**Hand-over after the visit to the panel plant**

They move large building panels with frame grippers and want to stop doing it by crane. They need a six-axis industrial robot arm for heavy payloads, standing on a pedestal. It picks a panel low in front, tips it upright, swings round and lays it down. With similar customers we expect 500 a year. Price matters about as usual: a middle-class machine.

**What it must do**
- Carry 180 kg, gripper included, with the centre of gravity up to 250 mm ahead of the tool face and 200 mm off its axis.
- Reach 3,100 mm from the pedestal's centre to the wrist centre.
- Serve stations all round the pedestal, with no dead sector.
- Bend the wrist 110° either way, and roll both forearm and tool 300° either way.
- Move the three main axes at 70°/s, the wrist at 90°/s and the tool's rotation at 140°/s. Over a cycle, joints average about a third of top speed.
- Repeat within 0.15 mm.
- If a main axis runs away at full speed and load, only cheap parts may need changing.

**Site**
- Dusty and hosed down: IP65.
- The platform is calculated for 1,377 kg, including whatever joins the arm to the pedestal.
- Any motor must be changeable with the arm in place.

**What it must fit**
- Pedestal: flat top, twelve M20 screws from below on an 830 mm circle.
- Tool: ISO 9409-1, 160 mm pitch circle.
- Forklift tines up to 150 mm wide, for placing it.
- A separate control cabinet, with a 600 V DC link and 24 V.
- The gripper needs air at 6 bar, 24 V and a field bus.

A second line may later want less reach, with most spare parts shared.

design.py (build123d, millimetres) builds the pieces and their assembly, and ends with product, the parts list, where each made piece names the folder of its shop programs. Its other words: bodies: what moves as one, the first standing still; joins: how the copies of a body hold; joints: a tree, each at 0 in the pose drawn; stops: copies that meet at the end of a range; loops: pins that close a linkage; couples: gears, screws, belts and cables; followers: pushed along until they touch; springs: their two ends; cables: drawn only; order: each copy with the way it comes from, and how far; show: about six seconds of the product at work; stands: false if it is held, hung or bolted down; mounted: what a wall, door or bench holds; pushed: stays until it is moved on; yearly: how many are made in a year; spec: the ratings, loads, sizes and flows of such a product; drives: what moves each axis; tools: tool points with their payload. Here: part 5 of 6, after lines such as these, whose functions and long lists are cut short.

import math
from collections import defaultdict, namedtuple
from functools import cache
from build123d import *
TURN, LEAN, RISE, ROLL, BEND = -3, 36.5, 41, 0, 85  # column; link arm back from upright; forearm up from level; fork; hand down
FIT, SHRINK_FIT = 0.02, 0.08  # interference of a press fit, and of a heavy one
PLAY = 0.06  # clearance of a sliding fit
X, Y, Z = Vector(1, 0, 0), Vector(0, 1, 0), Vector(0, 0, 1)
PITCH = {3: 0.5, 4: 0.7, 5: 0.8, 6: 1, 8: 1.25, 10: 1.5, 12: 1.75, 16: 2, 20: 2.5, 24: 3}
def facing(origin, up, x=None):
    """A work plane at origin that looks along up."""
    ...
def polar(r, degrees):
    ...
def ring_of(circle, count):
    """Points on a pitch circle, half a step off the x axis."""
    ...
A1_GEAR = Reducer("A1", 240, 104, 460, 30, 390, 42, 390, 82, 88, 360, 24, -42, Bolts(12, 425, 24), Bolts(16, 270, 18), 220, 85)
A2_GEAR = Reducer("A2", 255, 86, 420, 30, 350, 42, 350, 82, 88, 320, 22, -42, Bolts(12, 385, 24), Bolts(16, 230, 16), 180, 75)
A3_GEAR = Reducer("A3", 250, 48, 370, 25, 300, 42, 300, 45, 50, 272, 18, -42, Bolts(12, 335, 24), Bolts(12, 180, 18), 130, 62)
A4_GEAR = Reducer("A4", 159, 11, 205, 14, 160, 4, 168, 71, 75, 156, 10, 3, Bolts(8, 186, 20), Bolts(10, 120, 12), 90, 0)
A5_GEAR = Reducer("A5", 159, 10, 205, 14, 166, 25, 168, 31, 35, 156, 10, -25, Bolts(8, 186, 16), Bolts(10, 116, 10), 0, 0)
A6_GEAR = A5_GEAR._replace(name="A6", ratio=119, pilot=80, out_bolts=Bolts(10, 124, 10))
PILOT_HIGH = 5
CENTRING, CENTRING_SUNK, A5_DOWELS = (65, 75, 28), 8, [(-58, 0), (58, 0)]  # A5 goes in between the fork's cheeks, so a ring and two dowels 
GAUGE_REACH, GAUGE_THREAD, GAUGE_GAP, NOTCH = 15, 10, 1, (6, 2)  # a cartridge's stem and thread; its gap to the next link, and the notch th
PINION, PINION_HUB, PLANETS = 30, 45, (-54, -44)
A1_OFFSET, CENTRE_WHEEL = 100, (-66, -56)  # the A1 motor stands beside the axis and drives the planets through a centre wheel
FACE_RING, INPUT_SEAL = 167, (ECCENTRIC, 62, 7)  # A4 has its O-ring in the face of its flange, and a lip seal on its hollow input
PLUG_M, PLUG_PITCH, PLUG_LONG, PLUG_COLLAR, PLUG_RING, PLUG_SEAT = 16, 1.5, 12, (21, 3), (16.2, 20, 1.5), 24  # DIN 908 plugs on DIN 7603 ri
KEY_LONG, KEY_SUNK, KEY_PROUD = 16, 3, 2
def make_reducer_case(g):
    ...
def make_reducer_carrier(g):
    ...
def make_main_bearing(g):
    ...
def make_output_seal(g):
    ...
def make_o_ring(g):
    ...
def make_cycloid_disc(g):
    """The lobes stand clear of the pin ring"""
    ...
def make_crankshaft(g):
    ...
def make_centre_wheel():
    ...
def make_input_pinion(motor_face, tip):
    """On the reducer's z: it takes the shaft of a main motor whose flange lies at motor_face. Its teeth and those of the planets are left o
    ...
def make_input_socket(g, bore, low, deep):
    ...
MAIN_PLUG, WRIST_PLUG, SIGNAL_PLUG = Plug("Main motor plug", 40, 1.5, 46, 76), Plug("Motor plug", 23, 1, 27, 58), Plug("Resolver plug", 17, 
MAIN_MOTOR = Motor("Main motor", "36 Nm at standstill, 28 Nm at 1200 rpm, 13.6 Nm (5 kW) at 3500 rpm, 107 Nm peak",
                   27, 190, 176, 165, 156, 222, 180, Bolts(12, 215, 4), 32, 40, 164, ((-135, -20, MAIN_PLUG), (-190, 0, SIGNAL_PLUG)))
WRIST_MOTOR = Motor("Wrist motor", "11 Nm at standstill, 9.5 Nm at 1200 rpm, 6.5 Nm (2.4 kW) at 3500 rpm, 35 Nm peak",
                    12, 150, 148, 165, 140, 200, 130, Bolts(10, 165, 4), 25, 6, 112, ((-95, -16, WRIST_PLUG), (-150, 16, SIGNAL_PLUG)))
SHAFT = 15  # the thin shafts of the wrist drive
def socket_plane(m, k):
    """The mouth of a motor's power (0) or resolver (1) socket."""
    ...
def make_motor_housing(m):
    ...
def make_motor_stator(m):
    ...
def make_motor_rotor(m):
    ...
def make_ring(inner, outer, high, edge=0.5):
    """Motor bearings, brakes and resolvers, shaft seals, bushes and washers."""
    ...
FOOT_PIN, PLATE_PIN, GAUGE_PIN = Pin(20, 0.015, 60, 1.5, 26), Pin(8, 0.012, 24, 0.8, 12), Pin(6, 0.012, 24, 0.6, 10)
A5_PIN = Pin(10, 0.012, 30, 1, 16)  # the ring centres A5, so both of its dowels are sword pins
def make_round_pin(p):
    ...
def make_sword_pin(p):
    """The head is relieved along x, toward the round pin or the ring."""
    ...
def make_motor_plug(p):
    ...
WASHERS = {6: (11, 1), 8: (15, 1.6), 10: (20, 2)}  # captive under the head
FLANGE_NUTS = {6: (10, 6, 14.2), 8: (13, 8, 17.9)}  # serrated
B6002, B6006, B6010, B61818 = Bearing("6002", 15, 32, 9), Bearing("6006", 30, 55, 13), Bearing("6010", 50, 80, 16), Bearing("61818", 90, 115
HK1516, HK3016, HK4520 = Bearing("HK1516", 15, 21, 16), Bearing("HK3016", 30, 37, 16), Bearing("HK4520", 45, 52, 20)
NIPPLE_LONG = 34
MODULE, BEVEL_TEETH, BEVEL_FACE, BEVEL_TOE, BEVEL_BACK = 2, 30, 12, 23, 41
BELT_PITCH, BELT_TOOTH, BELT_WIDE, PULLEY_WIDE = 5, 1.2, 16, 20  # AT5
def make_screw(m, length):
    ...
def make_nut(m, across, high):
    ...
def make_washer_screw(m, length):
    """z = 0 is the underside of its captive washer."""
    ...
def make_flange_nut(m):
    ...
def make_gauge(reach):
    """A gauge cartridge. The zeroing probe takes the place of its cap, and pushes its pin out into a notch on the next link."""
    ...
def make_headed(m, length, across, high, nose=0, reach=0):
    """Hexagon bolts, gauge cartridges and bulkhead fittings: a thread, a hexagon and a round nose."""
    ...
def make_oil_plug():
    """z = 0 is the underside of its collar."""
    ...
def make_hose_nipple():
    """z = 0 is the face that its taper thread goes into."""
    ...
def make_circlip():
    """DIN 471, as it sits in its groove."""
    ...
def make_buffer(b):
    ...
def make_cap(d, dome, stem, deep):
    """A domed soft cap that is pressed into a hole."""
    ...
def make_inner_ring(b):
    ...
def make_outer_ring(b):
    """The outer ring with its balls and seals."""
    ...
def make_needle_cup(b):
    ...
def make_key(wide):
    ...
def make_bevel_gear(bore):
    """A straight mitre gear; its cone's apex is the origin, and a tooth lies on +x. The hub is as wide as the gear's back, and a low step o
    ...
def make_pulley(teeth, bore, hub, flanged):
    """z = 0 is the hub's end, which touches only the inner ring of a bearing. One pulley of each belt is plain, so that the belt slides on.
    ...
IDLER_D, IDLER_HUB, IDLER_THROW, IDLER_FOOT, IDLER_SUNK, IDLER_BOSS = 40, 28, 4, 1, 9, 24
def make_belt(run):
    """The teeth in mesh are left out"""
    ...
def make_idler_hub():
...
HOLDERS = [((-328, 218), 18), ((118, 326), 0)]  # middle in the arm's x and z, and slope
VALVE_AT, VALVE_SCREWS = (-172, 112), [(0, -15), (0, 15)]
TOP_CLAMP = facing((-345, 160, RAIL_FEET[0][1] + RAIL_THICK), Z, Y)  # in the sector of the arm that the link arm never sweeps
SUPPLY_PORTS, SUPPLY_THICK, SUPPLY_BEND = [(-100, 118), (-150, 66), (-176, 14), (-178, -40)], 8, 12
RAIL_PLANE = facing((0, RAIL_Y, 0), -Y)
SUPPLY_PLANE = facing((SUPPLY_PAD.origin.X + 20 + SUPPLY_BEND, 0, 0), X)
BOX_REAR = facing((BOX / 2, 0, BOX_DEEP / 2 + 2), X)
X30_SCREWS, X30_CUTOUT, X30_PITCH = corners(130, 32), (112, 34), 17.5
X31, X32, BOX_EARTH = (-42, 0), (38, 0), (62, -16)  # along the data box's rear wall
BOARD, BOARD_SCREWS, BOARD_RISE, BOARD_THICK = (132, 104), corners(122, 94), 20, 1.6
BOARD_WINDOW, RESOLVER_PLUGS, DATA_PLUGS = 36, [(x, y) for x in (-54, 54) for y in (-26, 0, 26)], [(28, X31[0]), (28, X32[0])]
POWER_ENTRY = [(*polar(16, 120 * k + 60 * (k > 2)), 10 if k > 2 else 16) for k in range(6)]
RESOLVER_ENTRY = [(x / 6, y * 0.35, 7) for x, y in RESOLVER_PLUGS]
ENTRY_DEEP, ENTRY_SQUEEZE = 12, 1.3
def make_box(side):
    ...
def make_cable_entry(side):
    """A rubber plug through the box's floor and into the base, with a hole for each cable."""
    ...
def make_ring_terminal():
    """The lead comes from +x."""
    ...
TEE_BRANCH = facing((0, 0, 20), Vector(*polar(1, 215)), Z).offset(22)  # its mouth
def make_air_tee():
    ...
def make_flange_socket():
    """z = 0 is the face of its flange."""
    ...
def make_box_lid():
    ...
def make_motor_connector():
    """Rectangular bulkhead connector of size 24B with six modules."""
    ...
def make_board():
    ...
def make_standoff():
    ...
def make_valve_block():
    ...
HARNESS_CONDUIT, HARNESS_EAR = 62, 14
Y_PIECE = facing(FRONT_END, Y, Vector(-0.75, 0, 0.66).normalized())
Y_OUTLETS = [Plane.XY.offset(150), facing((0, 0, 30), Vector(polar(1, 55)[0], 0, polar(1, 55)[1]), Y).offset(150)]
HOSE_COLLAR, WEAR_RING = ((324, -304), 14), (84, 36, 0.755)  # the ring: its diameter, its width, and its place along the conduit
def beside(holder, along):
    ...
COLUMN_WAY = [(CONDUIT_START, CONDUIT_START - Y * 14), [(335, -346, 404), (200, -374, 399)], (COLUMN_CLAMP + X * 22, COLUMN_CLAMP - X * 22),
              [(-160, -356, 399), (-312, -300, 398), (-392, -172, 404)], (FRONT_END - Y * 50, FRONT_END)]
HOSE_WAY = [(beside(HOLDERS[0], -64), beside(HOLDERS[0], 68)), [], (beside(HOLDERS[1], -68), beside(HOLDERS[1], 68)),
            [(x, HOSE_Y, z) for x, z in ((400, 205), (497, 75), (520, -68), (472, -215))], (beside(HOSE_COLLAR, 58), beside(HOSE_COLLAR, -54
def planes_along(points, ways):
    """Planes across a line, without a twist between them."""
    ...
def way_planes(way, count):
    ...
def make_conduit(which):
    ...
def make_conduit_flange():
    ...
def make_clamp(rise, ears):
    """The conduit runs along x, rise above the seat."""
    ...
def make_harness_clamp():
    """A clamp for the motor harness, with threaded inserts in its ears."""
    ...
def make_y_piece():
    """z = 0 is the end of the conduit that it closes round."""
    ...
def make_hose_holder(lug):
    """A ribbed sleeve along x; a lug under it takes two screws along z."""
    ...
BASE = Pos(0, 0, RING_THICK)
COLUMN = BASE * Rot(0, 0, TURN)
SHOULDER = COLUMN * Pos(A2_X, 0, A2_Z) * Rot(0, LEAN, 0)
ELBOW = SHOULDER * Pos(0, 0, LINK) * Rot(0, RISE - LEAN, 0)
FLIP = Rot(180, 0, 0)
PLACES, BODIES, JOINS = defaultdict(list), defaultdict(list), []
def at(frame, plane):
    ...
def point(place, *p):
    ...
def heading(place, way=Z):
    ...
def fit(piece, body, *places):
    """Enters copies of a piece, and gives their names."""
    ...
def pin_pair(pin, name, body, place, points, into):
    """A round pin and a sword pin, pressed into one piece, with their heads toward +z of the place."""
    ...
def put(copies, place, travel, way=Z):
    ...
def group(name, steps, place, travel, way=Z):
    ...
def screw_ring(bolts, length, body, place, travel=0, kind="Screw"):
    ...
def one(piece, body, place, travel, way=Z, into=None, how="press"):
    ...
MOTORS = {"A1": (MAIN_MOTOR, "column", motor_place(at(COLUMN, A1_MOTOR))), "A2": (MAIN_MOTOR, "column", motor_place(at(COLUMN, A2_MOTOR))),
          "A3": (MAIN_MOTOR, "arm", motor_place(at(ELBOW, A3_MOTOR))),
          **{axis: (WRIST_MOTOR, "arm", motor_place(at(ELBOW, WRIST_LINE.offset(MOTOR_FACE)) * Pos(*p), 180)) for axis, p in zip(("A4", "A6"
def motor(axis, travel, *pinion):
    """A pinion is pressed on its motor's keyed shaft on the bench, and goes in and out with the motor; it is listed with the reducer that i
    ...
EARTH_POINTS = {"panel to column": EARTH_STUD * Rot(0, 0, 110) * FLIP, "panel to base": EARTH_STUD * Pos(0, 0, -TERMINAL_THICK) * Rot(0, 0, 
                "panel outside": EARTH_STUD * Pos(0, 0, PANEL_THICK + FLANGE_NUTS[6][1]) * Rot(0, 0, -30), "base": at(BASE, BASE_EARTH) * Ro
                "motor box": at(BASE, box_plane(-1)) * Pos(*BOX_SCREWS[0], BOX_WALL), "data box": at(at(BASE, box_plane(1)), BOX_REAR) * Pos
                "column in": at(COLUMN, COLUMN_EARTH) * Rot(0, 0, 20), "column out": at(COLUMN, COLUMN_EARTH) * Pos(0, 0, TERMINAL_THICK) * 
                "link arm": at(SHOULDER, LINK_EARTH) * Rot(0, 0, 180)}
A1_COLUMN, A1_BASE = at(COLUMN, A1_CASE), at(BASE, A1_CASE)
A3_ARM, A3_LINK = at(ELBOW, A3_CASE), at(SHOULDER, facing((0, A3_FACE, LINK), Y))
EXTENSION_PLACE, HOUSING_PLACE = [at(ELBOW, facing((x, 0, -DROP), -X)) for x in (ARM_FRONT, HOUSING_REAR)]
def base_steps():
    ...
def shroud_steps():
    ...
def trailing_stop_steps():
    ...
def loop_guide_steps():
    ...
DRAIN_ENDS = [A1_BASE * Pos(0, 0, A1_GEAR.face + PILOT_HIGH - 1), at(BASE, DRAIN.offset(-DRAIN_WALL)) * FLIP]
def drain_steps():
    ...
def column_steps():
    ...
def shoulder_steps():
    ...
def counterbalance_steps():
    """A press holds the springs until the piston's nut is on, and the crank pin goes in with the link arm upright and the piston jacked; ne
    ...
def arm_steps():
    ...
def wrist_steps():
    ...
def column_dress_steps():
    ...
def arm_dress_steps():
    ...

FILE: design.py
def foot_steps():
    seats = [BASE * Pos(*p, FOOT_PAD) for p in FOOT_BOLTS]
    return [*group("pedestal ring", [{"put": fit("Pedestal ring", "base", Location())},
                                     put(pin_pair(FOOT_PIN, "Locating pin", "base", RING_TOP.location, FOOT_PINS[::2], "Pedestal ring-1"), BASE, 40)], BASE, 50, -Z),
            put(fit("Foot washer", "base", *seats), BASE, 90), put(fit("Foot bolt", "base", *[p * Pos(0, 0, WASHER) for p in seats]), BASE, 150)]


ORDER = [{"put": fit("Base", "base", BASE)}, *foot_steps(), *trailing_stop_steps(), *loop_guide_steps(), *group("column", column_steps(), COLUMN, 300),
         screw_ring(A1_GEAR.out_bolts, 50, "base", A1_BASE * Pos(0, 0, A1_GEAR.face + TOWER_PLATE), 260), *drain_steps(), *shroud_steps(), *base_steps(), *shoulder_steps(), *counterbalance_steps(),
         *group("arm", arm_steps(), ELBOW, 200, -Y), screw_ring(A3_GEAR.out_bolts, 40, "link arm", A3_LINK * Pos(0, 0, A3_GEAR.face + LINK_HEAD_PLATE), 140),
         one("A3 gauge", "link arm", at(SHOULDER, A3_GAUGE), A3_REACH + 5),
         *group("wrist", wrist_steps(), HOUSING_PLACE, 140),
         *motor("A4", 50), *motor("A6", 50), *motor("A5", 50),  # these go on last, so that the tubes turn freely while the wrist's splines enter
         *column_dress_steps(), *arm_dress_steps()]


# ---------------------------------------------------------------- cables and hoses
FRAMES = {"base": BASE, "column": COLUMN, "link arm": SHOULDER, "arm": ELBOW}


def leg(body, *stops):
    """A stretch of way on one body. A stop is a point, or a point and the direction there."""
    pairs = [s if len(s) == 2 else (s, None) for s in stops]
    points = [Vector(p) for p, _ in pairs]
    steps = [(b - a).normalized() for a, b in zip(points, points[1:])]
    ways = [(Vector(way) if way is not None else steps[max(k - 1, 0)] + steps[min(k, len(steps) - 1)]).normalized() for k, (_, way) in enumerate(pairs)]
    return [(body, at(FRAMES[body], plane)) for plane in planes_along(points, ways)]


def through(body, plane, back=0, way=1):
    return [(body, plane * Pos(0, 0, back) * (FLIP if way < 0 else Location()))]


def strand(stretch, offset=(0, 0)):
    return [[body, point(place, *offset, 0), heading(place)] for body, place in stretch]


def cable(d, finish, *strands):
    return {"d": d, "finish": finish, "through": [stop for s in strands for stop in s]}


def in_clamp(plane, rise=CLAMP_RISE, way=1):
    return plane.origin + plane.z_dir * rise, plane.x_dir * way


MOTOR_BOX, DATA_BOX = at(BASE, box_plane(-1)), at(BASE, box_plane(1))
BOARD_TOP = DATA_BOX * Pos(0, 0, BOX_WALL + BOARD_RISE + BOARD_THICK)


def on_loop(body, degrees, z, bent):
    """A stop of the loop, where its conduits have bent so far up and over; x points away from the tower."""
    along, up = polar(1, bent)
    return body, at(FRAMES[body], facing((*polar(LOOP_R, degrees), z), Vector(*polar(along, degrees + 90), up), Vector(*polar(1, degrees))))


def in_bend(body, bent):
    down, ahead = polar(LOOP_BEND, bent)
    return on_loop(body, LOOP_TURN + (TURN if body == "base" else -TURN) / 2 + math.degrees(ahead / LOOP_R), sum(LOOP_LEVELS) / 2 - down, bent)


def in_bracket(body, bent):
    pad = LOOP_PADS[body == "column"]
    return [(body, on_loop(body, LOOP_END, pad.offset(LOOP_RISE).origin.Z, bent)[1] * Pos(0, 0, s * (LOOP_GRIP / 2 + 8))) for s in (-1, 1)]


# In the base the harness lies in a loop round the tower, which rolls along as the column turns.
TO_LOOP = leg("base", ((420, 10, 165), (-1, 0.3, 0)), ((345, 80, 130), (-0.55, 0.8, -0.3)))
A1_LOOP = [*in_bracket("base", 0), *(on_loop("base", a, LOOP_LEVELS[0], 0) for a in (70, 95, 120)), *(in_bend("base" if a <= 90 else "column", a) for a in range(0, 181, 45)),
           *(on_loop("column", a, LOOP_LEVELS[1], 180) for a in (120, 95, 70)), *in_bracket("column", 180)]
FROM_LOOP = leg("column", ((336, 50, 290), (0.1, -1, 0)), ((*HARNESS_HOLE, 360), Z))
IN_CONDUITS = [{"A1 power": (-8, 0), "A2 power": (8, 0), "earth": (0, 9)}, {"A3 power": (-8, 0), "air": (8, 0), "bus": (0, 9.5), "valves": (0, -9.5)},
               {f"A{k + 4} power": polar(6, 120 * k) for k in range(3)}, {f"A{k + 1} resolver": polar(7, 60 * k) for k in range(6)}]
ROUND_COLUMN = leg("column", ((CONDUIT_PORT[0] - 4, -170, CONDUIT_PORT[1]), (0.1, -1, 0)), *[(p.origin, p.z_dir) for p in way_planes(COLUMN_WAY, 14)])
Y_MOUTHS = [through("column", at(at(COLUMN, Y_PIECE), p)) for p in Y_OUTLETS]
IN_LINK = [(p.origin - Y * (CLAMP_BOSS + HARNESS_RISE), Z) for p in LINK_CLAMPS]
UNDER_CLAMP = TOP_CLAMP.origin - Z * (RAIL_THICK + HARNESS_RISE)
TOOL_WAY = [*Y_MOUTHS[0], *leg("column", ((-408, 290, 425), (0.05, 1, 0.3)), ((-385, 470, 560), (0.15, 0.45, 1))),
            *leg("link arm", ((0, 490, 0), (0, -0.1, 1)), in_clamp(LINK_CLAMPS[0]), (0, 464, 600), in_clamp(LINK_CLAMPS[1]), (5, 500, 1130), ((0, 590, 1240), (-0.2, 1, 0.8))),
            *leg("arm", ((-150, 640, 80), (-1, -0.25, 0.45)), (-305, 500, 152), ((TOP_CLAMP.origin.X, 300, TOP_CLAMP.origin.Z + CLAMP_RISE), -Y), in_clamp(TOP_CLAMP, way=-1),
                 (in_clamp(TOP_CLAMP)[0] - Y * 40, -Y))]
# The motor harness of A3 to A6 crosses A2 and A3 near their axes, and is clamped on both sides of each.
HARNESS_WAY = [*Y_MOUTHS[1], *leg("column", ((-472, 280, 495), (0.25, 1, 0.1)), ((-405, 400, 600), (0.35, 0.4, 1))),
               *leg("link arm", ((0, 385, 0), (0, -0.45, 1)), (-6, 328, 115), IN_LINK[0], ((0, 300, 600), Z), IN_LINK[1], (4, 296, 1120), ((0, 350, 1235), (0, 1, 0.35))),
               *leg("arm", ((-105, 440, 20), (-1, 0.1, 0.17)), (-250, 410, 42), (-335, 300, 54), (UNDER_CLAMP, -Y), (UNDER_CLAMP - Y * 22, -Y))]
OVER_ARM = leg("arm", ((-335, 92, 100), (0.3, -0.4, 1)), ((-275, 70, 190), (1, -0.2, 0.5)), (-100, 10, 222), ((40, -100, 192), (1, -0.4, -0.35)))
OVER_RAIL = leg("arm", ((-300, 30, 232), (0.8, -1, 0.1)), ((-225, -30, 215), (0.5, -1, -0.5)))
CLAMP_TO_COLLAR = leg("arm", in_clamp(ARM_CLAMP), (130, HOSE_Y, -296), (beside(HOSE_COLLAR, -54), beside(HOSE_COLLAR, 1) - beside(HOSE_COLLAR, 0)))
ROUND_ELBOW = leg("arm", *[(p.origin, -p.z_dir) for p in way_planes(HOSE_WAY, 14)[-2::-1]])
TO_WRIST = [*leg("arm", (beside(HOLDERS[0], -64), beside(HOLDERS[0], -1) - beside(HOLDERS[0], 0)), (-575, -70, 150), (-790, 110, 100)),
            *through("arm", at(HOUSING_PLACE, facing(in_clamp(HOUSING_CLAMP)[0], Z))), *through("arm", at(HOUSING_PLACE, facing(in_clamp(HOUSING_CLAMP)[0], Z)), 50)]
# From the harness to a motor's plugs; the two cables of a motor run side by side.
BRANCHES = {
    "A1": leg("column", ((300, -70, 470), (-0.4, -0.4, 1)), (235, -175, 590), ((155, -226, 640), (-1, -0.1, 0))),
    "A2": leg("column", ((265, -120, 445), (-1, -0.9, 0)), (130, -218, 445), (-90, -224, 450), (-215, -205, 520)),
    "A3": leg("arm", ((165, -165, 90), (0.3, -0.3, -1)), ((188, -205, -85), -Z), ((145, -222, -140), -X)),
    "A4": leg("arm", ((145, -135, 70), (0.1, 0, -1)), ((145, -125, -140), -Z)), "A6": leg("arm", ((140, -125, 80), (0.2, 0, -1)),), "A5": leg("arm", ((135, -115, 140), (1, 0, -0.6)),)}
LANES = {"air": (0, 0), **{f"A{k + 1} power": polar(14 if k > 2 else 17, 120 * k + 60 * (k > 2)) for k in range(6)},
         **{name: polar(23.5, 40 + 120 * (k // 3) + 20 * (k % 3)) for k, name in enumerate((*(f"A{n} resolver" for n in range(1, 7)), "bus", "valves", "earth"))}}


def round_tower(name):
    (across, inward, _), (u, v) = next((conduit, lanes[name]) for conduit, lanes in zip(LOOP_CONDUITS, IN_CONDUITS) if name in lanes)
    return [*strand(TO_LOOP, LANES[name]), *strand(A1_LOOP, (across + u, v - inward)), *strand(FROM_LOOP, LANES[name])]


def motor_cable(k, axis, kind):
    m, body, place = MOTORS[axis]
    socket, lane = kind == "resolver", LANES[f"{axis} {kind}"]
    *spot, d = (RESOLVER_ENTRY if socket else POWER_ENTRY)[k]
    if socket:
        start = [*strand(through("base", BOARD_TOP), RESOLVER_PLUGS[k]), *strand(through("base", BOARD_TOP * Pos(*spot) * FLIP, -10)), *strand(through("base", DATA_BOX * Pos(*spot) * FLIP, CHEEK))]
    else:
        start = [*strand(through("base", at(MOTOR_BOX, BOX_REAR) * Pos(X30_PITCH * (k - 2.5), 0, 0), -16, -1)),
                 *(stop for z in (BOX_WALL, -ENTRY_DEEP) for stop in strand(through("base", MOTOR_BOX * Pos(*spot), z, -1)))]
    on_arm = [strand(way, lane) for way in (ROUND_COLUMN, HARNESS_WAY, OVER_ARM)] if body == "arm" else []
    return cable(d, "black rubber", start, round_tower(f"{axis} {kind}"), *on_arm, strand(BRANCHES[axis], (0, 14 * socket - 5)),
                 strand(through(body, at(place, socket_plane(m, socket)), m.sockets[socket][2].long, -1)))


def data_lead(socket, plug):
    return cable(4, "grey plastic", strand(through("base", at(DATA_BOX, BOX_REAR) * Pos(*socket), -8, -1)), strand(through("base", BOARD_TOP * Pos(*plug), 0, -1)))


def inlet(k, way=-1):
    """The nose of a fitting on the supply plate."""
    return strand(through("arm", at(ELBOW, SUPPLY_PLANE) * Pos(*SUPPLY_PORTS[k], SUPPLY_THICK), 22 if k == 1 else 33, way))


def valve_port(x, way=1):
    """On the underside of the valve block."""
    return strand(through("arm", at(ELBOW, RAIL_PLANE) * Pos(VALVE_AT[0] + x, VALVE_AT[1] - 28, RAIL_THICK + 15) * Rot(-90, 0, 0), 0, way))


def terminal(body, name, way):
    return strand(through(body, at(EARTH_POINTS[name], facing((TERMINAL_LONG, 0, TERMINAL_D / 2), X)), 0, way))


def earth_lead(bodies, start, *way, end, finish="yellow plastic"):
    """10 mm2, from one ring terminal to the next."""
    return cable(7, finish, terminal(bodies[0], start, 1), *way, terminal(bodies[1], end, -1))


def supply_line(name, d, finish, port, *end):
    """From the connector panel over the top of the arm."""
    return cable(d, finish, strand(through("base", at(BASE, PANEL) * Pos(*port), -5, -1)), round_tower(name), *[strand(way, LANES[name]) for way in (ROUND_COLUMN, TOOL_WAY)], *end)


def tool_line(d, finish, k, lane, *loop):
    """From the supply plate in a loop to the clamp, round the elbow and along the forearm."""
    outlet = at(ELBOW, SUPPLY_PLANE) * Pos(*SUPPLY_PORTS[k], SUPPLY_THICK)
    return cable(d, finish, strand(through("arm", outlet, -8, -1)), strand(leg("arm", *loop)), *[strand(way, lane) for way in (CLAMP_TO_COLLAR, ROUND_ELBOW, TO_WRIST[1:])])

# Supply, from the cabinet, which fuses each rail, and whose two-channel stop circuit with the fence's gate cuts the six drives and drops the brakes:
#   600 V DC link, through X30: a drive for each motor; A1 to A3 draw 24 A at standstill torque and 71 A at most, in 4 x 6 mm2; A4 to A6 8 A and 25 A in 4 x 1.5 mm2.
#   24 V, 6 A, through X30: the six holding brakes, each on a screened pair of its motor's power cable.
#   24 V, 0.3 A, through X31: the resolver board, which excites and reads each resolver and thermistor over a cable of its own. X32 takes the zeroing probe.
#   24 V, 2 A, field bus and air at 6 bar, through the connector panel: the valve block and the tool.
#   Earth: X30's earth contact to its box, and a core to each motor, and so to the arm; from the stud on the connector panel leads to the base, to the data box,
#   across A1 and across A2.
# The tool's lines end at the wrist in plugs and self-closing couplings, which are left out
CABLES = [*[motor_cable(k, axis, kind) for k, axis in enumerate(sorted(MOTORS)) for kind in ("power", "resolver")], *map(data_lead, (X31, X32), DATA_PLUGS),
          *[supply_line(name, d, finish, port, strand(OVER_RAIL, LANES[name]), strand(leg("arm", ((-200, SUPPLY_PORTS[k][0] + 20, SUPPLY_PORTS[k][1] + 50), (0.1, -1, -1)))), inlet(k))
            for k, (name, d, finish, port) in enumerate((("air", 16, "blue plastic", AIR_PORT), ("bus", 8, "grey plastic", BUS_PORT)))],
          supply_line("valves", 8, "black rubber", CAPPED_PORTS[0], strand(OVER_RAIL, LANES["valves"]), strand(leg("arm", ((-170, -110, 125), (0.2, -0.6, -1)), ((-160, -150, 45), (0, -1, -0.3)))), valve_port(10)),
          cable(8, "blue plastic", strand(through("arm", at(PLACES["Air tee"][0], TEE_BRANCH))), strand(leg("arm", ((-262, -166, 62), (0.4, -0.6, -0.7)), ((-240, -186, 46), (1, -0.3, 0)))), valve_port(-50)),
          earth_lead(("base", "column"), "panel to column", strand(leg("base", ((540, 70, 150), (-1, -0.2, 0.3)),)), round_tower("earth"),
                     strand(leg("column", ((318, -50, 410), (-0.3, -0.1, 1)),)), end="column in"),
          earth_lead(("column", "link arm"), "column out", strand(leg("column", ((320, -140, 424), (1, -0.1, 0)),)), strand(ROUND_COLUMN, LANES["earth"]), strand(HARNESS_WAY[:3], LANES["earth"]),
                     strand(leg("link arm", ((0, 350, -40), (0, -1, 0.2)), ((0, 230, -45), -Y))), end="link arm"),
          earth_lead(("base", "base"), "panel to base", strand(leg("base", ((588, 30, 55), (-0.55, -1, 0.15)),)), end="base"),
          earth_lead(("base", "base"), "panel outside", strand(leg("base", ((622, 172, 18), (-0.6, 1, -0.1)),)), end="data box", finish="black rubber"),
          cable(7, "yellow plastic", strand(through("base", at(MOTOR_BOX, BOX_REAR) * Pos(-52, -10), -16, -1)), terminal("base", "motor box", -1)),
          *[cable(8, "blue plastic", inlet(k, 1), valve_port(x)) for k, x in ((2, -32), (3, -14))],
          tool_line(18, "blue plastic", 0, (0, 8), (-425, -120, 95), (-470, -145, -18), (-411, -165, -166), (-300, -168, -250), (-170, -164, -222), (-90, -162, -194)),
          tool_line(9, "grey plastic", 1, (-14, -8), (-385, -168, 20), (-395, -184, -130), (-338, -192, -275), (-240, -184, -280), (-110, -174, -204)),
          tool_line(9, "dark red plastic", 2, (14, -8), (-375, -190, -40), (-400, -200, -180), (-345, -204, -294), (-249, -196, -296), (-110, -182, -216)),
          cable(8, "black rubber", valve_port(30, -1), strand(leg("arm", ((-142, -190, -65), (0, 0.1, -1)), (-122, -181, -128), ((-70, -170, -168), (0.92, 0.08, -0.4)))),
                *[strand(way, (16, 10)) for way in (CLAMP_TO_COLLAR, ROUND_ELBOW, TO_WRIST[1:])]),  # the gripper's 24 V
          cable(16, "black rubber", strand(through("base", DRAIN_ENDS[0], NIPPLE_LONG)), strand(leg("base", ((-170, 0, 32), (-1, 0, -0.12)))), strand(through("base", DRAIN_ENDS[1], NIPPLE_LONG, -1))),  # A1's drain hose
          *[cable(d, "black plastic", strand(A1_LOOP, (across, -inward))) for across, inward, d in LOOP_CONDUITS], cable(70, "black plastic", strand(TOOL_WAY)), cable(HARNESS_CONDUIT, "black plastic", strand(HARNESS_WAY)),
          cable(56, "black plastic", strand(CLAMP_TO_COLLAR)), cable(58, "black plastic", strand(TO_WRIST))]


if __name__ == "__main__":
    assembly = Compound(children=[
        *[p * make_base() for p in PLACES["Base"]],  # Base
        *[p * make_pedestal_ring() for p in PLACES["Pedestal ring"]],  # Pedestal ring
        *[p * make_plate("Trailing stop") for p in PLACES["Trailing stop"]],  # Trailing stop
        *[p * make_buffer(LARGE_BUFFER) for p in PLACES["Large buffer"]],  # Large buffer
        *[p * make_loop_guide() for p in PLACES["Loop guide"]],  # Loop guide
        *[p * make_plate("Loop shelf") for p in PLACES["Loop shelf"]],  # Loop shelf
        *[p * make_plate("Loop bracket") for p in PLACES["Loop bracket"]],  # Loop bracket
        *[p * make_hose_nipple() for p in PLACES["Hose nipple"]],  # Hose nipple
        *[p * make_round_pin(FOOT_PIN) for p in PLACES["Locating pin"]],  # Locating pin
        *[p * make_sword_pin(FOOT_PIN) for p in PLACES["Sword pin 20"]],  # Sword pin 20
        *[p * make_ring(25, 56, WASHER, 1.5) for p in PLACES["Foot washer"]],  # Foot washer
        *[p * make_headed(24, 75, 36, 15) for p in PLACES["Foot bolt"]],  # Foot bolt
        *[p * make_reducer_case(A1_GEAR) for p in PLACES["A1 reducer case"]],  # A1 reducer case
        *[p * make_reducer_carrier(A1_GEAR) for p in PLACES["A1 reducer carrier"]],  # A1 reducer carrier
        *[p * make_main_bearing(A1_GEAR) for p in PLACES["A1 main bearing"]],  # A1 main bearing
        *[p * make_output_seal(A1_GEAR) for p in PLACES["A1 output seal"]],  # A1 output seal
        *[p * make_cycloid_disc(A1_GEAR) for p in PLACES["A1 cycloid disc"]],  # A1 cycloid disc
        *[p * make_crankshaft(A1_GEAR) for p in PLACES["A1 crankshaft"]],  # A1 crankshaft
        *[p * make_o_ring(A1_GEAR) for p in PLACES["A1 O-ring"]],  # A1 O-ring
        *[p * make_centre_wheel() for p in PLACES["A1 centre wheel"]],  # A1 centre wheel
        *[p * make_input_pinion(A1_FACE - A1_MOTOR_Z, CENTRE_WHEEL[1]) for p in PLACES["A1 pinion"]],  # A1 pinion
        *[p * make_column() for p in PLACES["Column"]],  # Column
        *[p * make_needle_cup(HK4520) for p in PLACES["Needle bearing HK4520"]],  # Needle bearing HK4520
        *[p * make_round("Stop pin") for p in PLACES["Stop pin"]],  # Stop pin
        *[p * make_ring(PINION_HUB, SEAL_D + FIT, SEAL_WIDE) for p in PLACES["Shaft seal"]],  # Shaft seal
        *[p * make_ring(HARNESS_D - 2 * GROMMET_WALL, HARNESS_D + SHRINK_FIT, GROMMET_LONG, 2) for p in PLACES["Harness grommet"]],  # Harness grommet
        *[p * make_shroud(SIDE_SEGMENT) for p in PLACES["Side shroud"]],  # Side shroud
        *[p * make_shroud(REAR_SEGMENT) for p in PLACES["Rear shroud"]],  # Rear shroud
        *[p * make_nut(6, 10, 5.2) for p in PLACES["Nut M6"]],  # Nut M6
        *[p * make_flange_nut(6) for p in PLACES["Flange nut M6"]],  # Flange nut M6
        *[p * make_plate("Connector panel") for p in PLACES["Connector panel"]],  # Connector panel
        *[p * make_plate("Gauge plate") for p in PLACES["Gauge plate"]],  # Gauge plate
        *[p * make_round_pin(GAUGE_PIN) for p in PLACES["Dowel 6"]],  # Dowel 6
        *[p * make_sword_pin(GAUGE_PIN) for p in PLACES["Sword pin 6"]],  # Sword pin 6
        *[p * make_ring_terminal() for p in PLACES["Ring terminal"]],  # Ring terminal
        *[p * make_headed(PORT_THREAD, 8, 27, 9, 16, 24) for p in PLACES["Air fitting"]],  # Air fitting
        *[p * make_headed(PORT_THREAD, 8, 24, 6, 18, 16) for p in PLACES["Bus socket"]],  # Bus socket
        *[p * make_headed(PORT_THREAD, 8, 27, 8, 25, 22) for p in PLACES["Capped socket"]],  # Capped socket
        *[p * make_flange_socket() for p in PLACES["Capped flange socket"]],  # Capped flange socket
        *[p * make_flange_socket() for p in PLACES["Flange socket"]],  # Flange socket
        *[p * make_cap(54, 8, BIG_PORT_D, 8) for p in PLACES["Blanking cap 44"]],  # Blanking cap 44
        *[p * make_nut(PORT_THREAD, *LOCK_NUT) for p in PLACES["Lock nut"]],  # Lock nut
        *[p * make_round("Gauge post") for p in PLACES["Gauge post"]],  # Gauge post
        *[p * make_gauge(GAUGE_REACH) for p in PLACES["Gauge"]],  # Gauge
        *[p * make_box(-1) for p in PLACES["Motor junction box"]],  # Motor junction box
        *[p * make_cable_entry(-1) for p in PLACES["Motor cable entry"]],  # Motor cable entry
        *[p * make_motor_connector() for p in PLACES["Motor connector X30"]],  # Motor connector X30
        *[p * make_box_lid() for p in PLACES["Box lid"]],  # Box lid
        *[p * make_box(1) for p in PLACES["Data junction box"]],  # Data junction box
        *[p * make_cable_entry(1) for p in PLACES["Data cable entry"]],  # Data cable entry
        *[p * make_standoff() for p in PLACES["Standoff"]],  # Standoff
        *[p * make_board() for p in PLACES["Resolver board"]],  # Resolver board
        *[p * make_headed(PORT_THREAD, 8, 27, 6, 24, 22) for p in PLACES["Data socket"]],  # Data socket
        *[p * make_reducer_case(A2_GEAR) for p in PLACES["A2 reducer case"]],  # A2 reducer case
        *[p * make_reducer_carrier(A2_GEAR) for p in PLACES["A2 reducer carrier"]],  # A2 reducer carrier
        *[p * make_main_bearing(A2_GEAR) for p in PLACES["A2 main bearing"]],  # A2 main bearing
        *[p * make_output_seal(A2_GEAR) for p in PLACES["A2 output seal"]],  # A2 output seal
        *[p * make_cycloid_disc(A2_GEAR) for p in PLACES["A2 cycloid disc"]],  # A2 cycloid disc
        *[p * make_crankshaft(A2_GEAR) for p in PLACES["A2 crankshaft"]],  # A2 crankshaft
        *[p * make_o_ring(A2_GEAR) for p in PLACES["A2 O-ring"]],  # A2 O-ring
        *[p * make_input_pinion(A2_MOTOR_Y - RIGHT_WALL, PLANETS[1]) for p in PLACES["A2 pinion"]],  # A2 pinion
        *[p * make_motor_rotor(MAIN_MOTOR) for p in PLACES["Main motor rotor"]],  # Main motor rotor
        *[p * make_motor_stator(MAIN_MOTOR) for p in PLACES["Main motor stator"]],  # Main motor stator
        *[p * make_motor_housing(MAIN_MOTOR) for p in PLACES["Main motor housing"]],  # Main motor housing
        *[p * make_ring(MAIN_MOTOR.shaft + PLAY, 62, 16) for p in PLACES["Main motor bearing"]],  # Main motor bearing
        *[p * make_ring(MAIN_MOTOR.shaft + 12, MAIN_MOTOR.bore, 24) for p in PLACES["Main motor brake"]],  # Main motor brake
        *[p * make_ring(21, 52, 18) for p in PLACES["Main motor resolver"]],  # Main motor resolver
        *[p * make_motor_plug(WRIST_PLUG) for p in PLACES["Motor plug"]],  # Motor plug
        *[p * make_motor_plug(SIGNAL_PLUG) for p in PLACES["Resolver plug"]],  # Resolver plug
        *[p * make_motor_plug(MAIN_PLUG) for p in PLACES["Main motor plug"]],  # Main motor plug
        *[p * make_oil_plug() for p in PLACES["Oil plug"]],  # Oil plug
        *[p * make_ring(*PLUG_RING, 0) for p in PLACES["Sealing ring"]],  # Sealing ring
        *[p * make_buffer(BUFFER) for p in PLACES["Buffer"]],  # Buffer
        *[p * make_link_arm() for p in PLACES["Link arm"]],  # Link arm
        *[p * make_gauge(A3_REACH) for p in PLACES["A3 gauge"]],  # A3 gauge
        *[p * make_gauge(A2_REACH) for p in PLACES["A2 gauge"]],  # A2 gauge
        *[p * make_front_plate() for p in PLACES["Drum front plate"]],  # Drum front plate
        *[p * make_round("Rod guide") for p in PLACES["Rod guide"]],  # Rod guide
        *[p * make_ring(ROD_D + PLAY, GUIDE_SEAT + FIT, GUIDE_BUSH) for p in PLACES["Rod bush"]],  # Rod bush
        *[p * make_spring(INNER_SPRING) for p in PLACES["Inner spring"]],  # Inner spring
        *[p * make_spring(OUTER_SPRING) for p in PLACES["Outer spring"]],  # Outer spring
        *[p * make_round("Piston rod") for p in PLACES["Piston rod"]],  # Piston rod
        *[p * make_round("Piston") for p in PLACES["Piston"]],  # Piston
        *[p * make_nut(ROD_THREAD, 50, 26) for p in PLACES["Piston nut"]],  # Piston nut
        *[p * make_rod_eye() for p in PLACES["Rod eye"]],  # Rod eye
        *[p * make_drum() for p in PLACES["Drum"]],  # Drum
        *[p * make_plate("Drum end plate") for p in PLACES["Drum end plate"]],  # Drum end plate
        *[p * make_plate("Drum cover") for p in PLACES["Drum cover"]],  # Drum cover
        *[p * make_ring(TRUNNION_D, TRUNNION_D + 2 * BUSH_WALL + FIT, TRUNNION_LONG) for p in PLACES["Trunnion bush"]],  # Trunnion bush
        *[p * make_round("Trunnion pin") for p in PLACES["Trunnion pin"]],  # Trunnion pin
        *[p * make_round("Crank pin") for p in PLACES["Crank pin"]],  # Crank pin
        *[p * make_reducer_case(A3_GEAR) for p in PLACES["A3 reducer case"]],  # A3 reducer case
        *[p * make_reducer_carrier(A3_GEAR) for p in PLACES["A3 reducer carrier"]],  # A3 reducer carrier
        *[p * make_main_bearing(A3_GEAR) for p in PLACES["A3 main bearing"]],  # A3 main bearing
        *[p * make_output_seal(A3_GEAR) for p in PLACES["A3 output seal"]],  # A3 output seal
        *[p * make_cycloid_disc(A3_GEAR) for p in PLACES["A3 cycloid disc"]],  # A3 cycloid disc
        *[p * make_crankshaft(A3_GEAR) for p in PLACES["A3 crankshaft"]],  # A3 crankshaft
        *[p * make_o_ring(A3_GEAR) for p in PLACES["A3 O-ring"]],  # A3 O-ring
        *[p * make_input_pinion(A3_MOTOR.origin.Y - A3_FACE, PLANETS[1]) for p in PLACES["A3 pinion"]],  # A3 pinion
        *[p * make_arm_housing() for p in PLACES["Arm housing"]],  # Arm housing
        *[p * make_shaft(A6_SHAFT) for p in PLACES["A6 shaft"]],  # A6 shaft
        *[p * make_key(5) for p in PLACES["Key 5"]],  # Key 5
        *[p * make_drive_tube(INNER_TUBE) for p in PLACES["Inner tube"]],  # Inner tube
        *[p * make_tube_end(INNER_TUBE, False) for p in PLACES["Inner tube end"]],  # Inner tube end
        *[p * make_tube_end(INNER_TUBE, True) for p in PLACES["Inner coupling"]],  # Inner coupling
        *[p * make_shaft(A5_QUILL) for p in PLACES["A5 quill"]],  # A5 quill
        *[p * make_needle_cup(HK1516) for p in PLACES["Needle bearing HK1516"]],  # Needle bearing HK1516
        *[p * make_key(8) for p in PLACES["Key 8"]],  # Key 8
        *[p * make_drive_tube(MIDDLE_TUBE) for p in PLACES["Middle tube"]],  # Middle tube
        *[p * make_tube_end(MIDDLE_TUBE, False) for p in PLACES["Middle tube end"]],  # Middle tube end
        *[p * make_tube_end(MIDDLE_TUBE, True) for p in PLACES["Middle coupling"]],  # Middle coupling
        *[p * make_ring(QUILL + PLAY, 47, THRUST_WASHER, 0.2) for p in PLACES["Thrust washer 30"]],  # Thrust washer 30
        *[p * make_shaft(A4_HUB) for p in PLACES["A4 hub"]],  # A4 hub
        *[p * make_needle_cup(HK3016) for p in PLACES["Needle bearing HK3016"]],  # Needle bearing HK3016
        *[p * make_drive_tube(OUTER_TUBE) for p in PLACES["Outer tube"]],  # Outer tube
        *[p * make_tube_end(OUTER_TUBE, True) for p in PLACES["Outer coupling"]],  # Outer coupling
        *[p * make_outer_ring(B6010) for p in PLACES["Bearing 6010 outer ring"]],  # Bearing 6010 outer ring
        *[p * make_inner_ring(B6010) for p in PLACES["Bearing 6010 inner ring"]],  # Bearing 6010 inner ring
        *[p * make_sleeve(DRIVE_SLEEVE) for p in PLACES["Drive sleeve"]],  # Drive sleeve
        *[p * make_pulley(*PULLEYS["A4 tube pulley"]) for p in PLACES["A4 tube pulley"]],  # A4 tube pulley
        *[p * make_pulley(*PULLEYS["A5 tube pulley"]) for p in PLACES["A5 tube pulley"]],  # A5 tube pulley
        *[p * make_shaft(A4_PULLEY_SHAFT) for p in PLACES["A4 pulley shaft"]],  # A4 pulley shaft
        *[p * make_pulley(*PULLEYS["A4 motor pulley"]) for p in PLACES["A4 motor pulley"]],  # A4 motor pulley
        *[p * make_outer_ring(B6002) for p in PLACES["Bearing 6002 outer ring"]],  # Bearing 6002 outer ring
        *[p * make_inner_ring(B6002) for p in PLACES["Bearing 6002 inner ring"]],  # Bearing 6002 inner ring
        *[p * make_idler_hub() for p in PLACES["Idler hub"]],  # Idler hub
        *[p * make_ring(IDLER_HUB + PLAY, IDLER_D, PULLEY_WIDE) for p in PLACES["Idler roller"]],  # Idler roller
        *[p * make_belt(REAR_RUN) for p in PLACES["Belt 560"]],  # Belt 560
        *[p * make_shaft(A5_PULLEY_SHAFT) for p in PLACES["A5 pulley shaft"]],  # A5 pulley shaft
        *[p * make_pulley(*PULLEYS["A5 motor pulley"]) for p in PLACES["A5 motor pulley"]],  # A5 motor pulley
        *[p * make_motor_plate() for p in PLACES["Motor plate"]],  # Motor plate
        *[p * make_plate("Side cover") for p in PLACES["Side cover"]],  # Side cover
        *[p * make_round_pin(PLATE_PIN) for p in PLACES["Dowel 8"]],  # Dowel 8
        *[p * make_sword_pin(PLATE_PIN) for p in PLACES["Sword pin 8"]],  # Sword pin 8
        *[p * make_motor_rotor(WRIST_MOTOR) for p in PLACES["Wrist motor rotor"]],  # Wrist motor rotor
        *[p * make_motor_stator(WRIST_MOTOR) for p in PLACES["Wrist motor stator"]],  # Wrist motor stator
        *[p * make_motor_housing(WRIST_MOTOR) for p in PLACES["Wrist motor housing"]],  # Wrist motor housing
        *[p * make_ring(WRIST_MOTOR.shaft + PLAY, 62, 16) for p in PLACES["Wrist motor bearing"]],  # Wrist motor bearing
        *[p * make_ring(WRIST_MOTOR.shaft + 12, WRIST_MOTOR.bore, 24) for p in PLACES["Wrist motor brake"]],  # Wrist motor brake
        *[p * make_ring(21, 52, 18) for p in PLACES["Wrist motor resolver"]],  # Wrist motor resolver
        *[p * make_cap(100, 12, 70, 10) for p in PLACES["Blanking cap 70"]],  # Blanking cap 70
        *[p * make_extension() for p in PLACES["Arm extension"]],  # Arm extension
        *[p * make_reducer_case(A4_GEAR) for p in PLACES["A4 reducer case"]],  # A4 reducer case
        *[p * make_reducer_carrier(A4_GEAR) for p in PLACES["A4 reducer carrier"]],  # A4 reducer carrier
        *[p * make_main_bearing(A4_GEAR) for p in PLACES["A4 main bearing"]],  # A4 main bearing
        *[p * make_output_seal(A4_GEAR) for p in PLACES["A4 output seal"]],  # A4 output seal
        *[p * make_cycloid_disc(A4_GEAR) for p in PLACES["A4 cycloid disc"]],  # A4 cycloid disc
        *[p * make_a4_sleeve() for p in PLACES["A4 input sleeve"]],  # A4 input sleeve
        *[p * make_o_ring(A4_GEAR) for p in PLACES["A4 O-ring"]],  # A4 O-ring
        *[p * make_ring(*INPUT_SEAL) for p in PLACES["A4 input seal"]],  # A4 input seal
        *[p * make_fork() for p in PLACES["Fork"]],  # Fork
        *[p * make_sword_pin(A5_PIN) for p in PLACES["Dowel 10"]],  # Dowel 10
        *[p * make_ring(*CENTRING, 1) for p in PLACES["Centring ring"]],  # Centring ring
        *[p * make_flange_nut(8) for p in PLACES["Flange nut M8"]],  # Flange nut M8
        *[p * make_buffer(WRIST_BUFFER) for p in PLACES["Wrist buffer"]],  # Wrist buffer
        *[p * make_shaft(A5_STUB) for p in PLACES["A5 stub"]],  # A5 stub
        *[p * make_sleeve(SHORT_SLEEVE) for p in PLACES["Short sleeve"]],  # Short sleeve
        *[p * make_bevel_gear(TIGHT[QUILL]) for p in PLACES["Bevel gear 30"]],  # Bevel gear 30
        *[p * make_outer_ring(B6006) for p in PLACES["Bearing 6006 outer ring"]],  # Bearing 6006 outer ring
        *[p * make_inner_ring(B6006) for p in PLACES["Bearing 6006 inner ring"]],  # Bearing 6006 inner ring
        *[p * make_shaft(A6_STUB) for p in PLACES["A6 stub"]],  # A6 stub
        *[p * make_bevel_gear(TIGHT[SHAFT]) for p in PLACES["Bevel gear 15"]],  # Bevel gear 15
        *[p * make_ring(SHAFT + PLAY, 26, THRUST_WASHER, 0.2) for p in PLACES["Thrust washer 15"]],  # Thrust washer 15
        *[p * make_ring(SHAFT + PLAY, 21, SHIM, 0) for p in PLACES["Shim"]],  # Shim
        *[p * make_circlip() for p in PLACES["Circlip"]],  # Circlip
        *[p * make_wrist_housing() for p in PLACES["Wrist housing"]],  # Wrist housing
        *[p * make_cap(66, 12, 25, 10) for p in PLACES["Blanking cap 25"]],  # Blanking cap 25
        *[p * make_shaft(BEVEL_QUILL) for p in PLACES["Bevel quill"]],  # Bevel quill
        *[p * make_sleeve(LONG_SLEEVE) for p in PLACES["Long sleeve"]],  # Long sleeve
        *[p * make_ring(LIP_SEAL[0], LIP_SEAL[1] + 0.2, LIP_SEAL[2]) for p in PLACES["Lip seal"]],  # Lip seal
        *[p * make_pulley(*PULLEYS["A6 wrist pulley"]) for p in PLACES["A6 wrist pulley"]],  # A6 wrist pulley
        *[p * make_shaft(LONG_BEVEL_SHAFT) for p in PLACES["Long bevel shaft"]],  # Long bevel shaft
        *[p * make_shaft(A6_INPUT_SHAFT) for p in PLACES["A6 input shaft"]],  # A6 input shaft
        *[p * make_shaft(SHORT_BEVEL_SHAFT) for p in PLACES["Short bevel shaft"]],  # Short bevel shaft
        *[p * make_pulley(*PULLEYS["A5 wrist pulley"]) for p in PLACES["A5 wrist pulley"]],  # A5 wrist pulley
        *[p * make_reducer_case(A6_GEAR) for p in PLACES["A6 reducer case"]],  # A6 reducer case
        *[p * make_reducer_carrier(A6_GEAR) for p in PLACES["A6 reducer carrier"]],  # A6 reducer carrier
        *[p * make_main_bearing(A6_GEAR) for p in PLACES["A6 main bearing"]],  # A6 main bearing
        *[p * make_output_seal(A6_GEAR) for p in PLACES["A6 output seal"]],  # A6 output seal
        *[p * make_cycloid_disc(A6_GEAR) for p in PLACES["A6 cycloid disc"]],  # A6 cycloid disc
        *[p * make_o_ring(A6_GEAR) for p in PLACES["A6 O-ring"]],  # A6 O-ring
        *[p * make_input_socket(A6_GEAR, QUILL, -37, 22) for p in PLACES["A6 input sleeve"]],  # A6 input sleeve
        *[p * make_reducer_case(A5_GEAR) for p in PLACES["A5 reducer case"]],  # A5 reducer case
        *[p * make_reducer_carrier(A5_GEAR) for p in PLACES["A5 reducer carrier"]],  # A5 reducer carrier
        *[p * make_main_bearing(A5_GEAR) for p in PLACES["A5 main bearing"]],  # A5 main bearing
        *[p * make_output_seal(A5_GEAR) for p in PLACES["A5 output seal"]],  # A5 output seal
        *[p * make_cycloid_disc(A5_GEAR) for p in PLACES["A5 cycloid disc"]],  # A5 cycloid disc
        *[p * make_o_ring(A5_GEAR) for p in PLACES["A5 O-ring"]],  # A5 O-ring
        *[p * make_input_socket(A5_GEAR, SHAFT, -35, 28.5) for p in PLACES["A5 input sleeve"]],  # A5 input sleeve

        *[p * make_swing_body() for p in PLACES["Swing body"]],  # Swing body
        *[p * make_tool_flange() for p in PLACES["Tool flange"]],  # Tool flange
        *[p * make_plate("Gauge bracket") for p in PLACES["Gauge bracket"]],  # Gauge bracket
        *[p * make_outer_ring(B61818) for p in PLACES["Bearing 61818 outer ring"]],  # Bearing 61818 outer ring
        *[p * make_inner_ring(B61818) for p in PLACES["Bearing 61818 inner ring"]],  # Bearing 61818 inner ring
        *[p * make_plate("Bearing retainer") for p in PLACES["Bearing retainer"]],  # Bearing retainer
        *[p * make_pulley(*PULLEYS["A6 trunnion pulley"]) for p in PLACES["A6 trunnion pulley"]],  # A6 trunnion pulley
        *[p * make_shaft(A5_SHAFT) for p in PLACES["A5 shaft"]],  # A5 shaft
        *[p * make_pulley(*PULLEYS["A5 input pulley"]) for p in PLACES["A5 input pulley"]],  # A5 input pulley
        *[p * make_ring(8.4, 14, OUTER_BELT - INNER_BELT, 0.3) for p in PLACES["Idler spacer"]],  # Idler spacer
        *[p * make_belt(A6_RUN) for p in PLACES["Belt 525"]],  # Belt 525
        *[p * make_belt(A5_RUN) for p in PLACES["Belt 710"]],  # Belt 710
        *[p * make_belt_cover() for p in PLACES["Belt cover"]],  # Belt cover
        *[p * make_round_cover() for p in PLACES["Round cover"]],  # Round cover
        *[p * make_plate("Pocket plate") for p in PLACES["Pocket plate"]],  # Pocket plate
        *[p * make_headed(16, 25, 24, 10) for p in PLACES["Bolt M16x25"]],  # Bolt M16x25
        *[p * make_plate("Rear cover") for p in PLACES["Rear cover"]],  # Rear cover
        *[p * make_conduit_flange() for p in PLACES["Conduit flange"]],  # Conduit flange
        *[p * make_clamp(CLAMP_DROP, 1) for p in PLACES["Column clamp"]],  # Column clamp
        *[p * make_conduit("column") for p in PLACES["Column conduit"]],  # Column conduit
        *[p * make_y_piece() for p in PLACES["Y-piece"]],  # Y-piece
        *[p * make_plate("Cable guard") for p in PLACES["Cable guard"]],  # Cable guard
        *[p * make_plate("Hose rail") for p in PLACES["Hose rail"]],  # Hose rail
        *[p * make_clamp(CLAMP_RISE, 2) for p in PLACES["Hose clamp"]],  # Hose clamp
        *[p * make_harness_clamp() for p in PLACES["Harness clamp"]],  # Harness clamp
        *[p * make_valve_block() for p in PLACES["Valve block"]],  # Valve block
        *[p * make_plate("Supply plate") for p in PLACES["Supply plate"]],  # Supply plate
        *[p * make_air_tee() for p in PLACES["Air tee"]],  # Air tee
        *[p * make_hose_holder(True) for p in PLACES["Hose holder"]],  # Hose holder
        *[p * make_conduit("elbow") for p in PLACES["Elbow conduit"]],  # Elbow conduit
        *[p * make_hose_holder(False) for p in PLACES["Wear collar"]],  # Wear collar
        *[p * make_ring(CONDUIT_D, *WEAR_RING[:2], 2) for p in PLACES["Wear ring"]],  # Wear ring
        *[p * make_screw(3, 6) for p in PLACES["Screw M3x6"]],  # Screw M3x6
        *[p * make_screw(4, 12) for p in PLACES["Screw M4x12"]],  # Screw M4x12
        *[p * make_screw(5, 12) for p in PLACES["Screw M5x12"]],  # Screw M5x12
        *[p * make_screw(5, 16) for p in PLACES["Screw M5x16"]],  # Screw M5x16
        *[p * make_screw(5, 30) for p in PLACES["Screw M5x30"]],  # Screw M5x30
        *[p * make_screw(6, 12) for p in PLACES["Screw M6x12"]],  # Screw M6x12
        *[p * make_screw(6, 16) for p in PLACES["Screw M6x16"]],  # Screw M6x16
        *[p * make_screw(6, 20) for p in PLACES["Screw M6x20"]],  # Screw M6x20
        *[p * make_screw(6, 25) for p in PLACES["Screw M6x25"]],  # Screw M6x25
        *[p * make_screw(6, 40) for p in PLACES["Screw M6x40"]],  # Screw M6x40
        *[p * make_screw(8, 12) for p in PLACES["Screw M8x12"]],  # Screw M8x12
        *[p * make_screw(8, 16) for p in PLACES["Screw M8x16"]],  # Screw M8x16
        *[p * make_screw(8, 20) for p in PLACES["Screw M8x20"]],  # Screw M8x20
        *[p * make_screw(8, 25) for p in PLACES["Screw M8x25"]],  # Screw M8x25
        *[p * make_screw(8, 30) for p in PLACES["Screw M8x30"]],  # Screw M8x30
        *[p * make_screw(8, 35) for p in PLACES["Screw M8x35"]],  # Screw M8x35
        *[p * make_screw(8, 45) for p in PLACES["Screw M8x45"]],  # Screw M8x45
        *[p * make_screw(8, 55) for p in PLACES["Screw M8x55"]],  # Screw M8x55
        *[p * make_screw(10, 30) for p in PLACES["Screw M10x30"]],  # Screw M10x30
        *[p * make_screw(12, 12) for p in PLACES["Screw M12x12"]],  # Screw M12x12
        *[p * make_screw(12, 30) for p in PLACES["Screw M12x30"]],  # Screw M12x30
        *[p * make_screw(12, 35) for p in PLACES["Screw M12x35"]],  # Screw M12x35
        *[p * make_screw(12, 40) for p in PLACES["Screw M12x40"]],  # Screw M12x40
        *[p * make_screw(12, 45) for p in PLACES["Screw M12x45"]],  # Screw M12x45
        *[p * make_screw(12, 50) for p in PLACES["Screw M12x50"]],  # Screw M12x50
        *[p * make_screw(16, 50) for p in PLACES["Screw M16x50"]],  # Screw M16x50
        *[p * make_screw(16, 55) for p in PLACES["Screw M16x55"]],  # Screw M16x55
        *[p * make_washer_screw(6, 25) for p in PLACES["Earth screw M6x25"]],  # Earth screw M6x25
        *[p * make_washer_screw(6, 16) for p in PLACES["Earth screw M6x16"]],  # Earth screw M6x16
        *[p * make_washer_screw(8, 160) for p in PLACES["Washer screw M8x160"]],  # Washer screw M8x160
        *[p * make_washer_screw(10, 35) for p in PLACES["Washer screw M10x35"]],  # Washer screw M10x35
        *[p * make_washer_screw(10, 40) for p in PLACES["Washer screw M10x40"]],  # Washer screw M10x40
    ])

# ---------------------------------------------------------------- the product
IRON, ALLOY, STEEL, ALLOY_STEEL, SHEET_STEEL, GALVANISED = "ductile iron", "aluminium A356", "steel C45", "alloy steel 42CrMo4", "mild steel S235", "galvanised steel DX51D"
ORANGE, BLACK, BRIGHT, ZINC = "#e2571e paint", "black paint", "steel", "zinc steel"
MADE = {
    **dict.fromkeys(["Base", "Column", "Link arm"], (IRON, ORANGE)), "Piston": (IRON, BRIGHT),
    **dict.fromkeys(["Arm housing", "Arm extension", "Wrist housing", "Fork", "Swing body", "Belt cover"], (ALLOY, ORANGE)),
    **dict.fromkeys(["Side shroud", "Rear shroud", "Connector panel", "Cable guard", "Drum end plate", "Drum cover", "Drum front plate"], (SHEET_STEEL, BLACK)),
    **dict.fromkeys(["Gauge plate", "Gauge bracket", "Supply plate"], (SHEET_STEEL, ZINC)),
    **dict.fromkeys([*SHAFTS, "Piston rod"], (ALLOY_STEEL, BRIGHT)), **dict.fromkeys(["Trunnion pin", "Crank pin", "Stop pin"], (ALLOY_STEEL, "blackened steel")),
    **dict.fromkeys(["A6 shaft", "A6 stub", "A5 shaft", "A5 quill", "A5 stub"], ("case-hardening steel 16MnCr5", BRIGHT)),  # needles run on these
    **dict.fromkeys(["Outer tube", "Middle tube", "Inner tube", "Drive sleeve", "Long sleeve", "Short sleeve", "Rod guide"], (STEEL, BRIGHT)),
    **dict.fromkeys(["Outer coupling", "Middle coupling", "Inner coupling", "Middle tube end", "Inner tube end"], (ALLOY_STEEL, BRIGHT)),
    **dict.fromkeys(["Inner spring", "Outer spring"], ("spring steel", BRIGHT)),
    "Pedestal ring": (SHEET_STEEL, "#d8d3c2 paint"), "Drum": (ALLOY, BLACK), "Rear cover": (GALVANISED, ZINC), "Hose rail": ("aluminium 5052-H32", "aluminium"), "Motor plate": ("aluminium 6061-T6", ORANGE),
    "Trailing stop": ("structural steel S355", ZINC), "Pocket plate": ("structural steel S355", ZINC),
    "Round cover": ("aluminium 6061-T6", "dark grey paint"), "Tool flange": (STEEL, "blackened steel"), "Gauge post": (STEEL, "blackened steel"), "Resolver board": ("FR4", "green plastic"),
    **dict.fromkeys(["Loop guide", "Loop shelf"], ("aluminium 5052-H32", "aluminium")), "Loop bracket": (GALVANISED, ZINC), "Bearing retainer": (SHEET_STEEL, ZINC), "Side cover": ("aluminium 5052-H32", ORANGE)}


def thread(male, d, start, end, at=(0, 0), plane=Plane.XY, pitch=None):
    return {"male": male, "d": d, "pitch": pitch or PITCH[d], "from": point(plane.location, *at, start), "to": point(plane.location, *at, end)}


def tapped_holes(d, start, end, points, plane=Plane.XY, pitch=None):
    return [thread(False, d, start, end, p, plane, pitch) for p in points]


def bought(name, grams, material="steel", finish=None, threads=(), **more):
    return {"bought": name, "material": material, "finish": finish or material, "grams": round(grams, 1), **({"threads": list(threads)} if threads else {}), **more}


def reducer_pieces(g):
    name, grams = f"cycloidal reducer {g.name}, ratio {g.ratio}, {g.flange} flange, with main bearings", g.kg * 1000
    shares = {"main bearing": 0.04, "cycloid disc": 0.08, **({"crankshaft": 0.02, "pinion": {"A1": 0.009, "A2": 0.004, "A3": 0.03}[g.name]} if g.cranks else {"input sleeve": 0.07}), **({"centre wheel": 0.02} if g is A1_GEAR else {})}
    drain = [thread(False, PLUG_M, g.face + PILOT_HIGH - 1, g.face + PILOT_HIGH - 1 - PLUG_LONG, pitch=PLUG_PITCH)] * (g is A1_GEAR)
    return {f"{g.name} reducer case": bought(name, grams * 0.3, finish=ORANGE),
            f"{g.name} reducer carrier": bought(name, grams * 0.38, finish="blackened steel", threads=tapped_holes(g.out_bolts.m, g.face, g.face - 1.8 * g.out_bolts.m, ring_of(*g.out_bolts[1:])) + drain),
            **{f"{g.name} {seal}": bought(name, g.spigot * share, "rubber FKM", "black rubber") for seal, share in (("output seal", 0.4), ("input seal", 0.1), ("O-ring", 0.04)) if f"{g.name} {seal}" in PLACES},
            **{f"{g.name} {part}": bought(name, grams * share) for part, share in shares.items()}}


def motor_pieces(m):
    name, grams = f"AC servomotor 600 V DC link, {m.rating}, with 24 V holding brake, resolver and thermistor", m.kg * 1000
    sockets = [thread(True, p.thread, 0, 8, plane=socket_plane(m, k), pitch=p.pitch) for k, (_, _, p) in enumerate(m.sockets)]
    return {f"{m.name} housing": bought(name, grams * 0.46, "aluminium", BLACK, sockets), f"{m.name} stator": bought(name, grams * 0.27, finish="copper"),
            **{f"{m.name} {part}": bought(name, grams * share) for part, share in (("rotor", 0.16), ("bearing", 0.009), ("brake", 0.084), ("resolver", 0.008))}}


def bearing_pieces(b, grams):
    return {f"Bearing {b.name} {ring} ring": bought(f"deep groove ball bearing {b.name}-2RS/C3, {b.bore} x {b.outer} x {b.wide}", grams * share) for ring, share in (("inner", 0.35), ("outer", 0.65))}


def fitting(name, grams, material, finish, d=PORT_THREAD, pitch=1, length=8):
    return bought(name, grams, material, finish, [thread(True, d, 0, -length, pitch=pitch)])


def box_piece(name, threads):
    return bought(f"die-cast enclosure 160 x 160 x 90, IP65, {name}", 1100, "aluminium", BLACK, [*tapped_holes(6, BOX_DEEP, BOX_DEEP - 18, LID_SCREWS), *threads])


PIECES = {
    **{name: {"folder": name.lower().replace(" ", "_"), "material": material, "finish": finish} for name, (material, finish) in MADE.items()},
    **{name: {"bought": f"ISO4762 {name.split()[1]}"} for name in PLACES if name.startswith("Screw")},
    "Bolt M16x25": {"bought": "ISO4017 M16x25"}, "Nut M6": {"bought": "ISO4032 M6"},
    **{f"{kind} screw M{m}x{length}": bought(f"socket head screw M{m} x {length} with a captive {washer} washer", 0.0062 * m * m * (length + 2.5 * m), finish=finish,
                                             threads=[thread(True, m, WASHERS[m][1] - length + min(length - 1, 2 * m + 12), WASHERS[m][1] - length)])
       for kind, washer, finish, sizes in (("Washer", "hardened", "blackened steel", ((8, 160), (10, 35), (10, 40))), ("Earth", "serrated", ZINC, ((6, 16), (6, 25)))) for m, length in sizes},
    **{f"Flange nut M{m}": bought(f"serrated flange nut DIN 6923, M{m}", m * m / 9, finish=ZINC, threads=[thread(False, m, 0, high)]) for m, (_, high, _) in FLANGE_NUTS.items()},
    "Centring ring": bought("hardened inner ring IR 65 x 75 x 28", 240), "Dowel 10": bought("hardened diamond locating pin 10 x 30 with extraction thread, shank m6, head g6", 14),
    **{name: fitting(f"gauge cartridge M8 with cap and a sprung pin of {reach:g}", 19 + reach / 5, "steel", ZINC, 8, PITCH[8], GAUGE_THREAD)
       for name, reach in (("Gauge", GAUGE_REACH), ("A2 gauge", A2_REACH), ("A3 gauge", A3_REACH))},
    "Foot bolt": {"bought": "ISO4017 M24x75", "finish": "blackened steel"}, "Foot washer": bought("conical spring washer DIN 6796, M24", 90, finish="blackened steel"),
    "Locating pin": bought("hardened dowel pin 20 m6 x 60", 147),
    **{f"Sword pin {p.d}": bought(f"hardened diamond locating pin {p.d} x {p.long}, shank m6, head g6", 0.0046 * p.d ** 2 * p.long) for p in (FOOT_PIN, PLATE_PIN, GAUGE_PIN)},
    **{name: piece for g in (A1_GEAR, A2_GEAR, A3_GEAR, A4_GEAR, A5_GEAR, A6_GEAR) for name, piece in reducer_pieces(g).items()},
    **motor_pieces(MAIN_MOTOR), **motor_pieces(WRIST_MOTOR),
    **bearing_pieces(B6002, 32), **bearing_pieces(B6006, 116), **bearing_pieces(B6010, 260), **bearing_pieces(B61818, 280),
    **{f"Needle bearing {b.name}": bought(f"drawn cup needle bearing {b.name}{seals}, {b.bore} x {b.outer} x {b.wide}", grams)
       for b, seals, grams in ((HK1516, "-2RS, greased and sealed", 15), (HK3016, "-2RS, greased and sealed", 31), (HK4520, "", 56))},
    **{f"Key {wide}": bought(f"parallel key DIN 6885{'-3, low form' * (wide > 5)}, {wide} x 5 x {KEY_LONG}", wide * 0.6) for wide in (5, 8)},
    **{f"Bevel gear {bore}": bought(f"hardened mitre gear, module {MODULE}, {BEVEL_TEETH} teeth, bore {bore} with keyway", 190) for bore in (SHAFT, QUILL)},
    **{name: bought(f"timing pulley AT5, {teeth} teeth, {'flanged' if flanged else 'plain'}, bore {round(bore)} with keyway, hub {hub:g}", 0.3 * teeth ** 2 - bore ** 2 / 8 + 3 * hub)
       for name, (teeth, bore, hub, flanged) in PULLEYS.items()},
    **{f"Idler {part}": bought("eccentric tension roller 40 x 20 on ball bearings, throw 4, for a screw M8", 80) for part in ("hub", "roller")},
    "Idler spacer": bought("spacer sleeve 8.4 x 14 x 22", 17),
    **{f"Belt {run.length}": bought(f"timing belt 16 AT5 / {run.length}, GEN III, steel cords", run.length / 18, "TPU", "black rubber") for run in (REAR_RUN, A5_RUN, A6_RUN)},
    "Harness grommet": bought("cable grommet sleeve 96 x 110 x 34, EPDM", 90, "rubber EPDM", "black rubber"),
    "Shaft seal": bought("rotary shaft seal 45 x 62 x 8, FKM", 30, "rubber FKM", "black rubber"),
    "Lip seal": bought("rotary shaft seal 30 x 50 x 7, FKM", 18, "rubber FKM", "black rubber"),
    **{f"Dowel {d}": bought(f"hardened dowel pin ISO 8734, {d} m6 x 24", 0.147 * d * d) for d in (6, 8)},
    **{f"Thrust washer {bore}": bought(f"thrust washer of oil-filled sintered bronze, {bore} x {d} x 2", d * d / 110, "sintered bronze", "bronze") for bore, d in ((SHAFT, 26), (QUILL, 47))},
    "Circlip": bought("circlip DIN 471, 15 x 1", 0.7, "spring steel", "blackened steel", flexible=True), "Shim": bought("shim ring DIN 988, 15 x 21 x 1", 1.3),
    **{f"{box} cable entry": bought("split multi-hole cable seal for a hole of 56, six cables, EPDM", 40, "rubber EPDM", "black rubber") for box in ("Motor", "Data")},
